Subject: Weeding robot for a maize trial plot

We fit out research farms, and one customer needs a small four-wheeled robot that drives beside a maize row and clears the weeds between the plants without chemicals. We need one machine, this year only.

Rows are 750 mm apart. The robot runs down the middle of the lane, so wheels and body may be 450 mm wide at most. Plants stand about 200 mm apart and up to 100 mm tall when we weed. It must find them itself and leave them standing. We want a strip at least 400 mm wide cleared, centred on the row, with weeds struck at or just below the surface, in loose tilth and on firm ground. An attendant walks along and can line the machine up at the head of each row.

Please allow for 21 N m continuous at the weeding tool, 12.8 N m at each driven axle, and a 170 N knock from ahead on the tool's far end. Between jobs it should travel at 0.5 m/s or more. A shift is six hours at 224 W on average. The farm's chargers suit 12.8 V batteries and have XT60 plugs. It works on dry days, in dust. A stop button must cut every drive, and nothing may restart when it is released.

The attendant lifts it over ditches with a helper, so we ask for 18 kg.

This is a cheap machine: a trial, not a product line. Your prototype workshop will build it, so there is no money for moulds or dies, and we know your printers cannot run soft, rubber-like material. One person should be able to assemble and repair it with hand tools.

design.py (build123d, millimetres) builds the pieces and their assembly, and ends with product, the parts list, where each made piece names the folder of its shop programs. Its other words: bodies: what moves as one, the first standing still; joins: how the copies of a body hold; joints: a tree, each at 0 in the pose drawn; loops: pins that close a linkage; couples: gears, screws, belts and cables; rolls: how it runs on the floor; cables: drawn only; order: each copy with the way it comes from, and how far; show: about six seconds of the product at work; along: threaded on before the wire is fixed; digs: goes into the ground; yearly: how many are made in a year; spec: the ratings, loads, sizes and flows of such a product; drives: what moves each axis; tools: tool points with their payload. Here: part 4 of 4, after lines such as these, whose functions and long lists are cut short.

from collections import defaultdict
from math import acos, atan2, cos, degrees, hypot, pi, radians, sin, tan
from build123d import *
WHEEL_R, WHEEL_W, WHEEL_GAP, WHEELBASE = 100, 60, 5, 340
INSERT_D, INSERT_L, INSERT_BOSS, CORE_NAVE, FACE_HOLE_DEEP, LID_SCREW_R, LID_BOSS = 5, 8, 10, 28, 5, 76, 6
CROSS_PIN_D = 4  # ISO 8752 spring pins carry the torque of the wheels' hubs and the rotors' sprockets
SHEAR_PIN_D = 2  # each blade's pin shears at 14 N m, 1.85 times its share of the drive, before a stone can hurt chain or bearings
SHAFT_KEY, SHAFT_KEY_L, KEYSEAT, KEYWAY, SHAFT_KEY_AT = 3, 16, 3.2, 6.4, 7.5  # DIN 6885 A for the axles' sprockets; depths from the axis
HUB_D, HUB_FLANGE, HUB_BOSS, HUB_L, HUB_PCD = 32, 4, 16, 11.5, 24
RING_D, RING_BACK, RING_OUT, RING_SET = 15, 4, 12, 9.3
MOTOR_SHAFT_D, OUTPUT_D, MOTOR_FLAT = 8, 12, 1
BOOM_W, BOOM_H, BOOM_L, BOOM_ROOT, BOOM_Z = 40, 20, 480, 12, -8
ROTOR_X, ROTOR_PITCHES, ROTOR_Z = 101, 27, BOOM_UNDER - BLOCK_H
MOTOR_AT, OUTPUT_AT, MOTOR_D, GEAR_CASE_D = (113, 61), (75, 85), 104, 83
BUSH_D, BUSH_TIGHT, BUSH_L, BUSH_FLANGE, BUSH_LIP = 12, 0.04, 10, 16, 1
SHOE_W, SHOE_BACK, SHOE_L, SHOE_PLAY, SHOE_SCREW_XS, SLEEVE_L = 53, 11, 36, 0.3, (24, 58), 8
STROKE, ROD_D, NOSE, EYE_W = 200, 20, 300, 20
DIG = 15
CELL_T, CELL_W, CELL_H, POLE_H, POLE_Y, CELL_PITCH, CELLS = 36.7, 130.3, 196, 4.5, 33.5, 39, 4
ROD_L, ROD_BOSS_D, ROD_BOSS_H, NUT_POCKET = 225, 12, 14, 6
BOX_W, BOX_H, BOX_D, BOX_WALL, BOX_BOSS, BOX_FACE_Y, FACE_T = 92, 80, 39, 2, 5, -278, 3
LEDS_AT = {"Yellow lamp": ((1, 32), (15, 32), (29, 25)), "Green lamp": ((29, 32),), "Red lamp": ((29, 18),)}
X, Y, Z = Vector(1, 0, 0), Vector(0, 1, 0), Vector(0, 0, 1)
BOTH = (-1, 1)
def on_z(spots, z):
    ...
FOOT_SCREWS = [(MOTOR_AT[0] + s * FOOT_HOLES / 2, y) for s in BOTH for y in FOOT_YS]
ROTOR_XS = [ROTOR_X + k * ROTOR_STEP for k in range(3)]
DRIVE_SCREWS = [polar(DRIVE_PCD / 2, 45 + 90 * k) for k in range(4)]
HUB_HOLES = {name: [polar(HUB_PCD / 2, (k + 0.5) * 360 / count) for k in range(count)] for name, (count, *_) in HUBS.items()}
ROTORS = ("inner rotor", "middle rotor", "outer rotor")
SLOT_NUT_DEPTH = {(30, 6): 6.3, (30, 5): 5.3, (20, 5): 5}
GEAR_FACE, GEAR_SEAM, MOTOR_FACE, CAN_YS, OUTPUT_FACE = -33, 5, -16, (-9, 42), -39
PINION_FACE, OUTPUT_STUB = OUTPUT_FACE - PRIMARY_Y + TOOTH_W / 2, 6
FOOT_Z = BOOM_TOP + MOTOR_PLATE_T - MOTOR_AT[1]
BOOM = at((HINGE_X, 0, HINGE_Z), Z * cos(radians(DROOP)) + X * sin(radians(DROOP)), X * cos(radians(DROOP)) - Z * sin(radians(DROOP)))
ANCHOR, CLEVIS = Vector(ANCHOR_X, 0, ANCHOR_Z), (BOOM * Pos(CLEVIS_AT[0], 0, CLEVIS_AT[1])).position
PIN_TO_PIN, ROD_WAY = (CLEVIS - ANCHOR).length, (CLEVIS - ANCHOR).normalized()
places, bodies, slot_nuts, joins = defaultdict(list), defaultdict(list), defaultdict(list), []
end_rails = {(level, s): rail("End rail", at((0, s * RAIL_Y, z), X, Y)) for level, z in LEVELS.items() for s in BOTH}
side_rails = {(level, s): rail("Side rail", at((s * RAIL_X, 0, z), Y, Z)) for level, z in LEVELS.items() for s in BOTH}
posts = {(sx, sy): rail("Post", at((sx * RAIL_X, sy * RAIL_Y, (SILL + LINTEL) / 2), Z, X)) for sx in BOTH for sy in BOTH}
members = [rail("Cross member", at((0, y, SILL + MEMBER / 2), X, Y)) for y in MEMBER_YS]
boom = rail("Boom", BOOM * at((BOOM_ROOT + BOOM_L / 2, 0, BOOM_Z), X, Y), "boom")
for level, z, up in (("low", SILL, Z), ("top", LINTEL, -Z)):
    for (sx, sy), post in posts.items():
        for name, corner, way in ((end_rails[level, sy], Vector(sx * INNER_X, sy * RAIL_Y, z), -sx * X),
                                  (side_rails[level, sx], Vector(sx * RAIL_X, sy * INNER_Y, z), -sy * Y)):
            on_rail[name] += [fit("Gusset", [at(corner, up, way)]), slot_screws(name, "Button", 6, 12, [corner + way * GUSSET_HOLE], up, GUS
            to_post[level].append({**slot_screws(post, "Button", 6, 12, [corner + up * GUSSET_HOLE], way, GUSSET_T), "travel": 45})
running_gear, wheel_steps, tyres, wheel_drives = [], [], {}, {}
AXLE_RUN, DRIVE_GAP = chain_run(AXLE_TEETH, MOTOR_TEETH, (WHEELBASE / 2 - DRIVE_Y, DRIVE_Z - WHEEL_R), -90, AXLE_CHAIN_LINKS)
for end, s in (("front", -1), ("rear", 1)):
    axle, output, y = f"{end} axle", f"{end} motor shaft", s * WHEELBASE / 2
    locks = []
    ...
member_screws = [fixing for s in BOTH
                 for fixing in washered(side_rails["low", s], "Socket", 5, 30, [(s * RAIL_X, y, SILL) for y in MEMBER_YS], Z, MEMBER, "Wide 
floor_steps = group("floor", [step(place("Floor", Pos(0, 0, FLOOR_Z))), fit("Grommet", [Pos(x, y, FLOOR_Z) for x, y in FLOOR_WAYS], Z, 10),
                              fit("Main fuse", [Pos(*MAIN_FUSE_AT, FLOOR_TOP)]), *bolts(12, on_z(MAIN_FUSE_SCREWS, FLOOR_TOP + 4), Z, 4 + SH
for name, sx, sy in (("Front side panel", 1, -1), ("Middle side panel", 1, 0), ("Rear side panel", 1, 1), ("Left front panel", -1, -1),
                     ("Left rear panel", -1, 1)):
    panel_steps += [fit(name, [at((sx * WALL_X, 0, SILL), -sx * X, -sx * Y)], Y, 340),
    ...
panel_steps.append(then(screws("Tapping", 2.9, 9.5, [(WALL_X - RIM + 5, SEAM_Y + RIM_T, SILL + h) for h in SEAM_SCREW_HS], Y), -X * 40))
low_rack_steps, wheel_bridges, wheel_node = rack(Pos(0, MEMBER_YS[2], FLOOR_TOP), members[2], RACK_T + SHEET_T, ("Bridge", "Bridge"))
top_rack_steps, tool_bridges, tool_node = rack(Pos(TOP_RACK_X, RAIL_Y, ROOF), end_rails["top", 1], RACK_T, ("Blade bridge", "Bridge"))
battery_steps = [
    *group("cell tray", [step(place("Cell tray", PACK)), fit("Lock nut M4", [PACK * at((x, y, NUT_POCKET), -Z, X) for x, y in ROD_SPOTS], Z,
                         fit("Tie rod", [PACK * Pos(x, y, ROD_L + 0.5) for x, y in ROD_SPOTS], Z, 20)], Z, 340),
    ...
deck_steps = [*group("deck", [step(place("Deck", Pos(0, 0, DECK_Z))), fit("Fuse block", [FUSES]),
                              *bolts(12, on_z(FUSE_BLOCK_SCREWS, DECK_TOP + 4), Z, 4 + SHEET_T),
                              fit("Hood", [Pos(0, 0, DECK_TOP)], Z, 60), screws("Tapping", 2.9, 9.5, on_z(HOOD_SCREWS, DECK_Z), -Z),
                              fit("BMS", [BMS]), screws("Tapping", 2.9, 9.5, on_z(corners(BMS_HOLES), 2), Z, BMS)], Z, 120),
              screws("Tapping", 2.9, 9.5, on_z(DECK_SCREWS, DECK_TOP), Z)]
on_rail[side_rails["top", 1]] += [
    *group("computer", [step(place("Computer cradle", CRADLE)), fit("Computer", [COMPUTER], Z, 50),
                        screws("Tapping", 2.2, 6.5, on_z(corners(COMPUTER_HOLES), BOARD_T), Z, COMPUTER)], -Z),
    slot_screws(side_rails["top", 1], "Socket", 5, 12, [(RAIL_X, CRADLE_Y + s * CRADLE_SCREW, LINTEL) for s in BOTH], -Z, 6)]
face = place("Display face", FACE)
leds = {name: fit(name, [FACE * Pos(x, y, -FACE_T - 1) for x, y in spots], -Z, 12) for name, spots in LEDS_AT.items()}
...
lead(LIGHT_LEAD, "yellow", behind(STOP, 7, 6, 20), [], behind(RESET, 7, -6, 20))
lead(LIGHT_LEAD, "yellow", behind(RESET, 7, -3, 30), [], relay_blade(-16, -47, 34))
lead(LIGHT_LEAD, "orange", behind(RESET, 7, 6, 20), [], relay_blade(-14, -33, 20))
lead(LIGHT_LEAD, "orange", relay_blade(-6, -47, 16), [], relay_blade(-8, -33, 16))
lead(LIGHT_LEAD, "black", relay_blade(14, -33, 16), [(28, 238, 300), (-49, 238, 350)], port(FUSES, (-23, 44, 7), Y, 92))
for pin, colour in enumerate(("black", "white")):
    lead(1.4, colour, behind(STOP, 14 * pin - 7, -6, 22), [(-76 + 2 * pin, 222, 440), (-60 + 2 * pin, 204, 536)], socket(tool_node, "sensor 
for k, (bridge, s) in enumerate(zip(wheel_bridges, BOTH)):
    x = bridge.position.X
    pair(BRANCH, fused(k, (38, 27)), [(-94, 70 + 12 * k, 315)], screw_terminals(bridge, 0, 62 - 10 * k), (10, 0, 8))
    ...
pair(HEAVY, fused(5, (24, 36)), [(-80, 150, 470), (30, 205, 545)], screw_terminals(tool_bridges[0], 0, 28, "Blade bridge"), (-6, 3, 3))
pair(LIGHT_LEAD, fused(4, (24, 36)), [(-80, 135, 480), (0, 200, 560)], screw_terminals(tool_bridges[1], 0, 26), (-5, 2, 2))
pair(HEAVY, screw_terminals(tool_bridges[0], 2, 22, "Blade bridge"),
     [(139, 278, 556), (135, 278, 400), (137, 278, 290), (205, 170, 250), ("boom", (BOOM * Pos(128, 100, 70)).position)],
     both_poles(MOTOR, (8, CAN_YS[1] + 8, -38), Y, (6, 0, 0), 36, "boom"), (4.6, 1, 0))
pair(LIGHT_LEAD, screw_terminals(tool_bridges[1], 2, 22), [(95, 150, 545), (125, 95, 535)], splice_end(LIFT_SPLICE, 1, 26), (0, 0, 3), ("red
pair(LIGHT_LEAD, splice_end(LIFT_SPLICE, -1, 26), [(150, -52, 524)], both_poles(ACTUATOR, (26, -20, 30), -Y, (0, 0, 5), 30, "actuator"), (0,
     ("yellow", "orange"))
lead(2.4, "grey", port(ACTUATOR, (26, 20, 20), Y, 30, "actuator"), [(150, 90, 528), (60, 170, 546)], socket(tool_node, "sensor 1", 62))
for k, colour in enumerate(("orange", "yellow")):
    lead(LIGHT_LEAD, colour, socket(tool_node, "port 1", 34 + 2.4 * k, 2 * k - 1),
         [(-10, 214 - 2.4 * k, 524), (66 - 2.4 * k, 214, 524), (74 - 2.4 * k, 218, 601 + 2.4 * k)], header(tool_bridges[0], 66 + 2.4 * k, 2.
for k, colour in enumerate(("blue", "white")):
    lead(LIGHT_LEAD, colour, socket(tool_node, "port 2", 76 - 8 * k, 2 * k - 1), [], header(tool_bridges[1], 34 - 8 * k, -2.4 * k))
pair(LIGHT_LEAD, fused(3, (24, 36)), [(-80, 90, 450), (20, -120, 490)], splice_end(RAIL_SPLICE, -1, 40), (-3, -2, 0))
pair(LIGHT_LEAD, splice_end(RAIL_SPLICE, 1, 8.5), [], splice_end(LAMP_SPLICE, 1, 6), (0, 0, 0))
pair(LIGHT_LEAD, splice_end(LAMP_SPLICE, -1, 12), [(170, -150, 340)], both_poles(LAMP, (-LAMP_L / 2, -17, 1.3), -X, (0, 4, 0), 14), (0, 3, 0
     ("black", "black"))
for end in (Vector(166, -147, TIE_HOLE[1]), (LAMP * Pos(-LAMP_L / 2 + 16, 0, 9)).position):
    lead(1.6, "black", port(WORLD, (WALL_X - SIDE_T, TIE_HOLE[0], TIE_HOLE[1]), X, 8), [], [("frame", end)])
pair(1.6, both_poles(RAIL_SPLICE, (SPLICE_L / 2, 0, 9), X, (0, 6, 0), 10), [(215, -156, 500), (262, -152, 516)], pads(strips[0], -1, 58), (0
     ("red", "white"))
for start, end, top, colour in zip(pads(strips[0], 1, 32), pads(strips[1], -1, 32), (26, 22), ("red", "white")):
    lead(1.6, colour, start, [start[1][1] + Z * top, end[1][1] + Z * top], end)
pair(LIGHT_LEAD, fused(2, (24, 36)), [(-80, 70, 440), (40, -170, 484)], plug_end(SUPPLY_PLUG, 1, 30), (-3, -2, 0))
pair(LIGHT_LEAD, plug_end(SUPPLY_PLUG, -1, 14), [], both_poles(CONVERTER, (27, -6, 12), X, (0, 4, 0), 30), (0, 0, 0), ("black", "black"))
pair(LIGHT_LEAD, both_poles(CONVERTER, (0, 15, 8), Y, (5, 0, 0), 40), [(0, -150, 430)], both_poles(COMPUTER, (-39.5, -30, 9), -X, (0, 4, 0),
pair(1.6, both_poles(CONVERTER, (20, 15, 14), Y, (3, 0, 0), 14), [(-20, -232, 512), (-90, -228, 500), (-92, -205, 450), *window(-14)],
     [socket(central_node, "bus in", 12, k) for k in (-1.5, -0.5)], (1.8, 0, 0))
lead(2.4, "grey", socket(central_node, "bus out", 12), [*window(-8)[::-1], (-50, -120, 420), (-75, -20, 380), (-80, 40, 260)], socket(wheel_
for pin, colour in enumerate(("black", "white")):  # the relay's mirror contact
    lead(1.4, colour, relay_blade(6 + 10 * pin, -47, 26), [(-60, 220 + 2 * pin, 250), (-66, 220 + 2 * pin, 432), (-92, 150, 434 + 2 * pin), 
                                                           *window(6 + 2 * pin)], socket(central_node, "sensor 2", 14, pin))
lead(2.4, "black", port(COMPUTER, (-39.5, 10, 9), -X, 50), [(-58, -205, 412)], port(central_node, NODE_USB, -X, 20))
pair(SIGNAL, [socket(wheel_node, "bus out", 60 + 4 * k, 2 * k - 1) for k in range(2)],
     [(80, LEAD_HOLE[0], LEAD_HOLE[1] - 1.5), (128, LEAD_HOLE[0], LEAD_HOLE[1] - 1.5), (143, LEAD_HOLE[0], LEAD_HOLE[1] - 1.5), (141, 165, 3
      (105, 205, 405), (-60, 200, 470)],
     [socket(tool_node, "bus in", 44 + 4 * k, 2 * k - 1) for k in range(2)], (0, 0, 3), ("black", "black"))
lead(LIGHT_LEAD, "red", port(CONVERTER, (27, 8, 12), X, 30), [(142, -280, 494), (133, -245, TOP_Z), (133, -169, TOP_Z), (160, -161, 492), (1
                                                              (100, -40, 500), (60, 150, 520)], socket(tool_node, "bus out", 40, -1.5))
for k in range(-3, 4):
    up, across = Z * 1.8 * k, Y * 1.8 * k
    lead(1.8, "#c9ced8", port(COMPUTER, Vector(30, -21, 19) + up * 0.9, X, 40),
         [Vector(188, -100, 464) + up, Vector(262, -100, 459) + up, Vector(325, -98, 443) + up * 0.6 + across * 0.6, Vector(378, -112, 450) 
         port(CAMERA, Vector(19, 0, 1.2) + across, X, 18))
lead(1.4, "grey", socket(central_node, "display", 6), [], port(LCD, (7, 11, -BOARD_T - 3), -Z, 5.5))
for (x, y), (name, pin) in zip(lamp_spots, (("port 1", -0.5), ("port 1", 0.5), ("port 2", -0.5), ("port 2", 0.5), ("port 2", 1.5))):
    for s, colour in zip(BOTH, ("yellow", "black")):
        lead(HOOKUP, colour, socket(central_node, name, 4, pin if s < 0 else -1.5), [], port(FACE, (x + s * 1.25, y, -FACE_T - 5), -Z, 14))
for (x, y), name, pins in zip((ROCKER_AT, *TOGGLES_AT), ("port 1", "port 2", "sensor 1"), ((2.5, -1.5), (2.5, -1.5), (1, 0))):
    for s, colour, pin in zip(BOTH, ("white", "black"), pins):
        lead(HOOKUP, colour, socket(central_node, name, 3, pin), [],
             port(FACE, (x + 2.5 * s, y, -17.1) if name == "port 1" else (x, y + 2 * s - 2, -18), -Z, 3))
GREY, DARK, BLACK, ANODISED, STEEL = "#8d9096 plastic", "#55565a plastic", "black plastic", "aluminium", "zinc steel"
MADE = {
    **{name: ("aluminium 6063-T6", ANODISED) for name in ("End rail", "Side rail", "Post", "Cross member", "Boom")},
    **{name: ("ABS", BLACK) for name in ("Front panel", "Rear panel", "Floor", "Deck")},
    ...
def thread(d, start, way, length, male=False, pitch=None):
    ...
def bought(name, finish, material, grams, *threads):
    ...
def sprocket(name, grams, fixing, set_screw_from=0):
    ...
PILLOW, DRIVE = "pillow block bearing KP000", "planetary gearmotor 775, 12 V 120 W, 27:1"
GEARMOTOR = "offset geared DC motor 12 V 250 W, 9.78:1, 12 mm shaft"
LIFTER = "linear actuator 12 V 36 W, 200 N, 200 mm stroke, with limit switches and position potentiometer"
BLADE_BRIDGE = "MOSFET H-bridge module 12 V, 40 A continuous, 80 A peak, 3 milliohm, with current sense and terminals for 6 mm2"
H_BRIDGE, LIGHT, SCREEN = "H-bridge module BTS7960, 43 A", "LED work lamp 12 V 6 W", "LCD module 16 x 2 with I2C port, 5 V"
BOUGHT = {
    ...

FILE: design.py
    **{f"Slot nut {size} M{d}": bought(f"T-slot nut M{d} with spring leaf for {size} mm profile", STEEL, "mild steel S235", grams,
                                       thread(d, (0, 0, -0.3), -Z, SLOT_NUT_DEPTH[size, d] - 0.3))
       for size, d, grams in ((30, 6, 4), (30, 5, 3.6), (20, 5, 1.9))},
    "Block housing": bought(PILLOW, "zinc", "zinc", 38), "Block insert": bought(PILLOW, "black rubber", "bearing steel 100Cr6", 12),
    "Block ring": bought(PILLOW, "steel", "bearing steel 100Cr6", 10, thread(3, (RING_D / 2, 0, RING_SET), -X, 2.5)),
    **{name: sprocket(name, grams, f"cross hole {CROSS_PIN_D}") for name, grams in (("Large sprocket", 210), ("Rotor sprocket", 24))},
    "Motor sprocket": sprocket("Motor sprocket", 9, "flat and set screw", MOTOR_SHAFT_D / 2 - MOTOR_FLAT), "Blade pinion": sprocket("Blade pinion", 8, "flat"),
    "Axle sprocket": sprocket("Axle sprocket", 117, "keyway and set screw", KEYWAY),
    "Key": bought(f"parallel key DIN 6885 A {SHAFT_KEY} x {SHAFT_KEY} x {SHAFT_KEY_L}", "steel", "steel C45", 1.1),
    **{name: bought(f"roller chain 25H, {len(run)} links", "blackened steel", "steel C45", len(run))
       for name, run in (("Axle chain", AXLE_RUN), ("Primary chain", PRIMARY_RUN), ("Boom chain", BOOM_RUN))},
    "Drive motor": bought(DRIVE, "steel", "mild steel S235", 635, *[thread(4, spot, Z, 9) for spot in on_z(DRIVE_SCREWS, 0)]),
    "Drive motor shaft": bought(DRIVE, "steel", "steel C45", 15),
    "Gear housing": bought(GEARMOTOR, "aluminium", "aluminium A380", 595), "Motor cap": bought(GEARMOTOR, "aluminium", "aluminium A380", 140),
    "Motor can": bought(GEARMOTOR, "black paint", "mild steel S235", 1450, *[thread(5, (x - MOTOR_AT[0], y, FOOT_Z), Z, 6) for x, y in FOOT_SCREWS]),
    "Blade motor shaft": bought(GEARMOTOR, "steel", "steel C45", 25, thread(6, (0, 0, PINION_FACE - 0.2), Z, OUTPUT_STUB, True)),
    "Actuator case": bought(LIFTER, "aluminium", "aluminium 6063-T6", 720), "Actuator nose": bought(LIFTER, BLACK, "PA6", 10),
    "Actuator rod": bought(LIFTER, "chrome", "stainless steel 304", 150),
    **{f"Spring pin {d}x{length}": bought(f"spring pin ISO 8752 {d}x{length}", "blackened steel", "spring steel", round(0.004 * d * d * length, 1))
       for d, length in ((SHEAR_PIN_D, 16), (CROSS_PIN_D, 16), (CROSS_PIN_D, 18), (CROSS_PIN_D, 45))},
    "Sleeve": bought(f"aluminium compression sleeve 5.3 x {BUSH_D} x {SLEEVE_L}", "aluminium", "aluminium 6061-T6", 2),
    "Wide washer": bought("washer ISO 7093 M6", STEEL, "mild steel S235", 2.8),
    "Wide washer M5": bought("washer ISO 7093 M5", STEEL, "mild steel S235", 1.5),
    "Cable clip": bought("snap-in cable clip for an 8 mm slot", BLACK, "PA6", 0.5),
    "Grommet": bought("rubber grommet for a 22 mm hole in 2 mm sheet", "black rubber", "rubber EPDM", 2),
    "Bush": bought("flanged sintered bronze bush 8 x 12 x 10", "bronze", "sintered bronze", 5),
    "Cell": bought("LiFePO4 prismatic cell 3.2 V 105 Ah", "#27479b plastic", "aluminium 3003-H14", 1950,
                   *[thread(6, (0, s * POLE_Y, CELL_H + POLE_H), -Z, 7.5) for s in BOTH]),
    "Cable lug": bought("ring cable lug M6, 10 mm2", "tin", "copper", 6),
    **{f"{kind} {part}": bought(module, finish, material, grams)
       for kind, module, weights in (("Bridge", H_BRIDGE, (20, 6, 40)), ("Blade bridge", BLADE_BRIDGE, (24, 16, 40)))
       for (part, finish, material), grams in zip((("board", "#1c2f66 plastic", "FR4"), ("terminal", "#3fa06a plastic", "PA6"),
                                                   ("heat sink", "black paint", "aluminium 6063-T6")), weights)},
    "Computer": bought("Jetson Nano GPU computer, 5 V 10 W, with heat sink", "black paint", "FR4", 140),
    "Camera": bought("CSI camera module IMX477 with lens, 3.3 V", BLACK, "FR4", 45),
    "Lamp heat sink": bought(LIGHT, "aluminium", "aluminium 6063-T6", 75), "Lamp plate": bought(LIGHT, "#fff6dc plastic", "PC", 12),
    "Display": bought(SCREEN, BLACK, "FR4", 24), "Display glass": bought(SCREEN, "#2b2f9a plastic", "glass", 8),
    "BMS": bought("battery management system 4S LiFePO4 12.8 V 100 A, with cell protection and thermistor", "red paint", "aluminium 6063-T6", 130),
    "Fuse block": bought("split-bus blade fuse block, 6 ways with negative bus, 32 V 100 A, 40 A a way", BLACK, "PBT-GF30", 120),
    "Main fuse": bought("photovoltaic fuse 22 x 58 gPV 80 A in its holder", "light grey plastic", "PBT-GF30", 120),
    "Relay": bought("power relay 12 V 100 A with coil diode, 1 NO holding and 1 NC mirror contact", BLACK, "PBT-GF30", 110),
    "Stop contact": bought("emergency stop switch contact block, 22 mm, 2 NC, 10 A", BLACK, "PA6", 22, thread(22, (0, 0, 0), Z, 10, True, 1)),
    "Stop button": bought("mushroom head 40 mm for a 22 mm stop", "red plastic", "PA6", 16, thread(22, (0, 0, 0), Z, 10, pitch=1)),
    "Reset contact": bought("push-button switch contact block, 22 mm, 1 NO, 10 A", BLACK, "PA6", 18, thread(22, (0, 0, 0), Z, 10, True, 1)),
    "Reset button": bought("flush head for a 22 mm push button", "blue plastic", "PA6", 6, thread(22, (0, 0, 0), Z, 10, pitch=1)),
    "Isolator": bought("battery isolator switch 12 V 100 A", BLACK, "PA6", 60, thread(22, (0, 0, 0), Z, 10, True, 1)),
    "Isolator knob": bought("knob and collar for a 22 mm isolator", "red plastic", "PA6", 12, thread(22, (0, 0, 0), Z, 10, pitch=1)),
    "Converter": bought("step-down converter 12 V to 5 V 5 A", "black paint", "aluminium A380", 55),
    "Plug pair": bought("XT60 connector pair", "#f0b322 plastic", "PA6", 8),
    "Lever splice": bought("two-pole lever connector, 32 A", "#b9c0cc plastic", "PA6", 7),
    "Spacer": bought("nylon spacer 5 x 3.1 x 20", "white plastic", "PA6", 0.3), "Light strip": bought("LED strip module 12 V 1 W", "#f6e4f0 plastic", "FR4", 3),
    "Magnet": {"bought": "MAGNET 6x3"}, "Tie rod": {"bought": f"ROD M4x{ROD_L}"}, "Lock nut M4": {"bought": "ISO10511 M4"}, "Washer": {"bought": "ISO7089 M6"},
    "Washer M5": {"bought": "ISO7089 M5"}, "Thin nut M6": {"bought": "ISO4035 M6"}, "Insert M4": {"bought": f"INSERT M4x{INSERT_L}"},
    "E-clip 4": {"bought": "DIN6799 4"}, "E-clip 6": {"bought": "DIN6799 6"},
    "Toggle switch": bought("miniature toggle switch, 1 pole, 3 A", "chrome", "PA6", 3.5, thread(6, (0, 0, -FACE_T), Z, 8, True, 0.75)),
    "Toggle nut": bought("panel nut M6 x 0.75", "chrome", "brass C360", 0.4, thread(6, (0, 0, 0), Z, 2, pitch=0.75)),
    "Rocker switch": {"bought": "SWITCH rocker", "finish": BLACK},
    **{name: {"bought": "LED 5", "finish": f"{name.split()[0].lower()} plastic"} for name in LEDS_AT}}
STANDARDS = {"Socket": "ISO4762", "Button": "ISO7380", "Pan": "ISO7045", "Set": "ISO4026", "Tapping": "TAPPING"}
pieces = {name: {"folder": name.lower().replace(" ", "_"), "material": material, "finish": finish} for name, (material, finish) in MADE.items()}
pieces |= BOUGHT | {name: {"bought": f"{STANDARDS[name.split()[0]]} {name.split()[-1]}", "finish": STEEL} for name in places if " screw " in name}
pieces["Hub"]["threads"] = [thread(4, spot, Z, HUB_FLANGE) for spot in on_z(HUB_HOLES["Hub"], 0)]


def hinge(name, on, origin, axis, **more):
    return {"name": name, "type": "hinge", "on": on, "moves": name, "at": list(origin), "axis": list(axis), **more}


rotor_centres = [(BOOM * Pos(x, 0, ROTOR_Z)).position for x in ROTOR_XS]
# Wheels: 0.19 N m at 6000 rpm x 27 x 3.5, 72% through gears and chain. Blades: 0.72 N m at 3300 rpm x 9.78 x 3.8, 85%, for all three together.
# The first boom chain then pulls 930 N; when its pin shears, the outer rotor has 2 kN on its rear bearing and 1.1 kN on its front one.
product = {
    "name": "Maize-weeding field robot",
    "yearly": 1,
    "pieces": pieces,
    "bodies": {"frame": [], **{name: copies for name, copies in bodies.items() if name != "frame"}},
    "joins": joins,

    "joints": [
        *[hinge(f"{end} axle", "frame", (0, s * WHEELBASE / 2, WHEEL_R), X) for end, s in (("front", -1), ("rear", 1))],
        *[hinge(f"{end} motor shaft", "frame", drive["at"], X) for end, drive in wheel_drives.items()],
        hinge("actuator", "frame", ANCHOR, -Y),
        {"name": "lift", "type": "slide", "on": "actuator", "moves": "rod", "at": list(ANCHOR + ROD_WAY * NOSE), "axis": list(-ROD_WAY),
         "range": [-DIG, STROKE - DIG]},
        hinge("boom", "frame", HINGE, -Y),
        hinge("blade motor shaft", "boom", (BOOM * Pos(OUTPUT_AT[0], OUTPUT_FACE, OUTPUT_AT[1])).position, Y),
        *[hinge(rotor, "boom", centre, Y) for rotor, centre in zip(ROTORS, rotor_centres)]],
    "loops": [{"between": ["rod", "boom"], "at": list(CLEVIS), "axis": list(Y)}],
    "couples": [
        *[{"follows": f"{end} motor shaft", "drive": f"{end} axle", "between": drive["between"], "belt": drive["belt"]} for end, drive in wheel_drives.items()],
        {"follows": "blade motor shaft", "drive": ROTORS[0], "between": blade_pinion["put"] + blade_wheel["put"], "belt": primary_chain[0]},
        *[{"follows": ROTORS[j + 1], "drive": ROTORS[j], "between": rotor_sprockets[j][::-1], "belt": boom_chains[j]} for j in range(2)]],
    "drives": [
        *[{"joint": f"{end} axle", "by": drive["motor"], "rated": 12.8, "peak": 25, "speed": 380} for end, drive in wheel_drives.items()],
        {"joint": "lift", "by": [actuator[0], actuator[2]], "rated": 200, "peak": 300, "speed": 45},
        {"joint": ROTORS[0], "by": [blade_motor[0], blade_motor[3]], "rated": 22.7, "peak": 32, "speed": 533}],
    "tools": [{"on": "Boom-1", "at": list(rotor_centres[2]), "payload_kg": 0}],
    "rolls": {"along": [0, -1, 0], "wheels": [[axle, *names[k:k + 2]] for axle, names in tyres.items() for k in (0, 2)]},
    "digs": [blade["put"][0] for blade in blades],
    "cables": cables,
    "order": order,
    "show": [{"move": {"roll": 300, ROTORS[0]: 720}, "seconds": 1.6, "steady": True}, {"light": True, "seconds": 0.2},
             {"move": {"lift": STROKE - DIG}, "seconds": 1.2}, {"move": {"roll": 500}, "seconds": 0.9},
             {"move": {"lift": 0}, "seconds": 1.2}, {"move": {"roll": 800, ROTORS[0]: 1440}, "seconds": 1.6, "steady": True}],
    "spec": {"grams": 18000, "volts": 12.8, "watts": 224, "run_hours": 6,  # 224 W on average, 730 W with every drive at its rating
             "loads": [{"joint": ROTORS[0], "newton_metres": 21}, *[{"joint": axle, "newton_metres": 12.8} for axle in tyres],
                       {"joint": "lift", "newtons": 200},
                       {"on": boom, "newtons": 170, "way": list(Y),
                        "at": list(rotor_centres[2] - UP * (ROTOR_Z - BOOM_Z))}]},  # a knock against the outer rotor
}
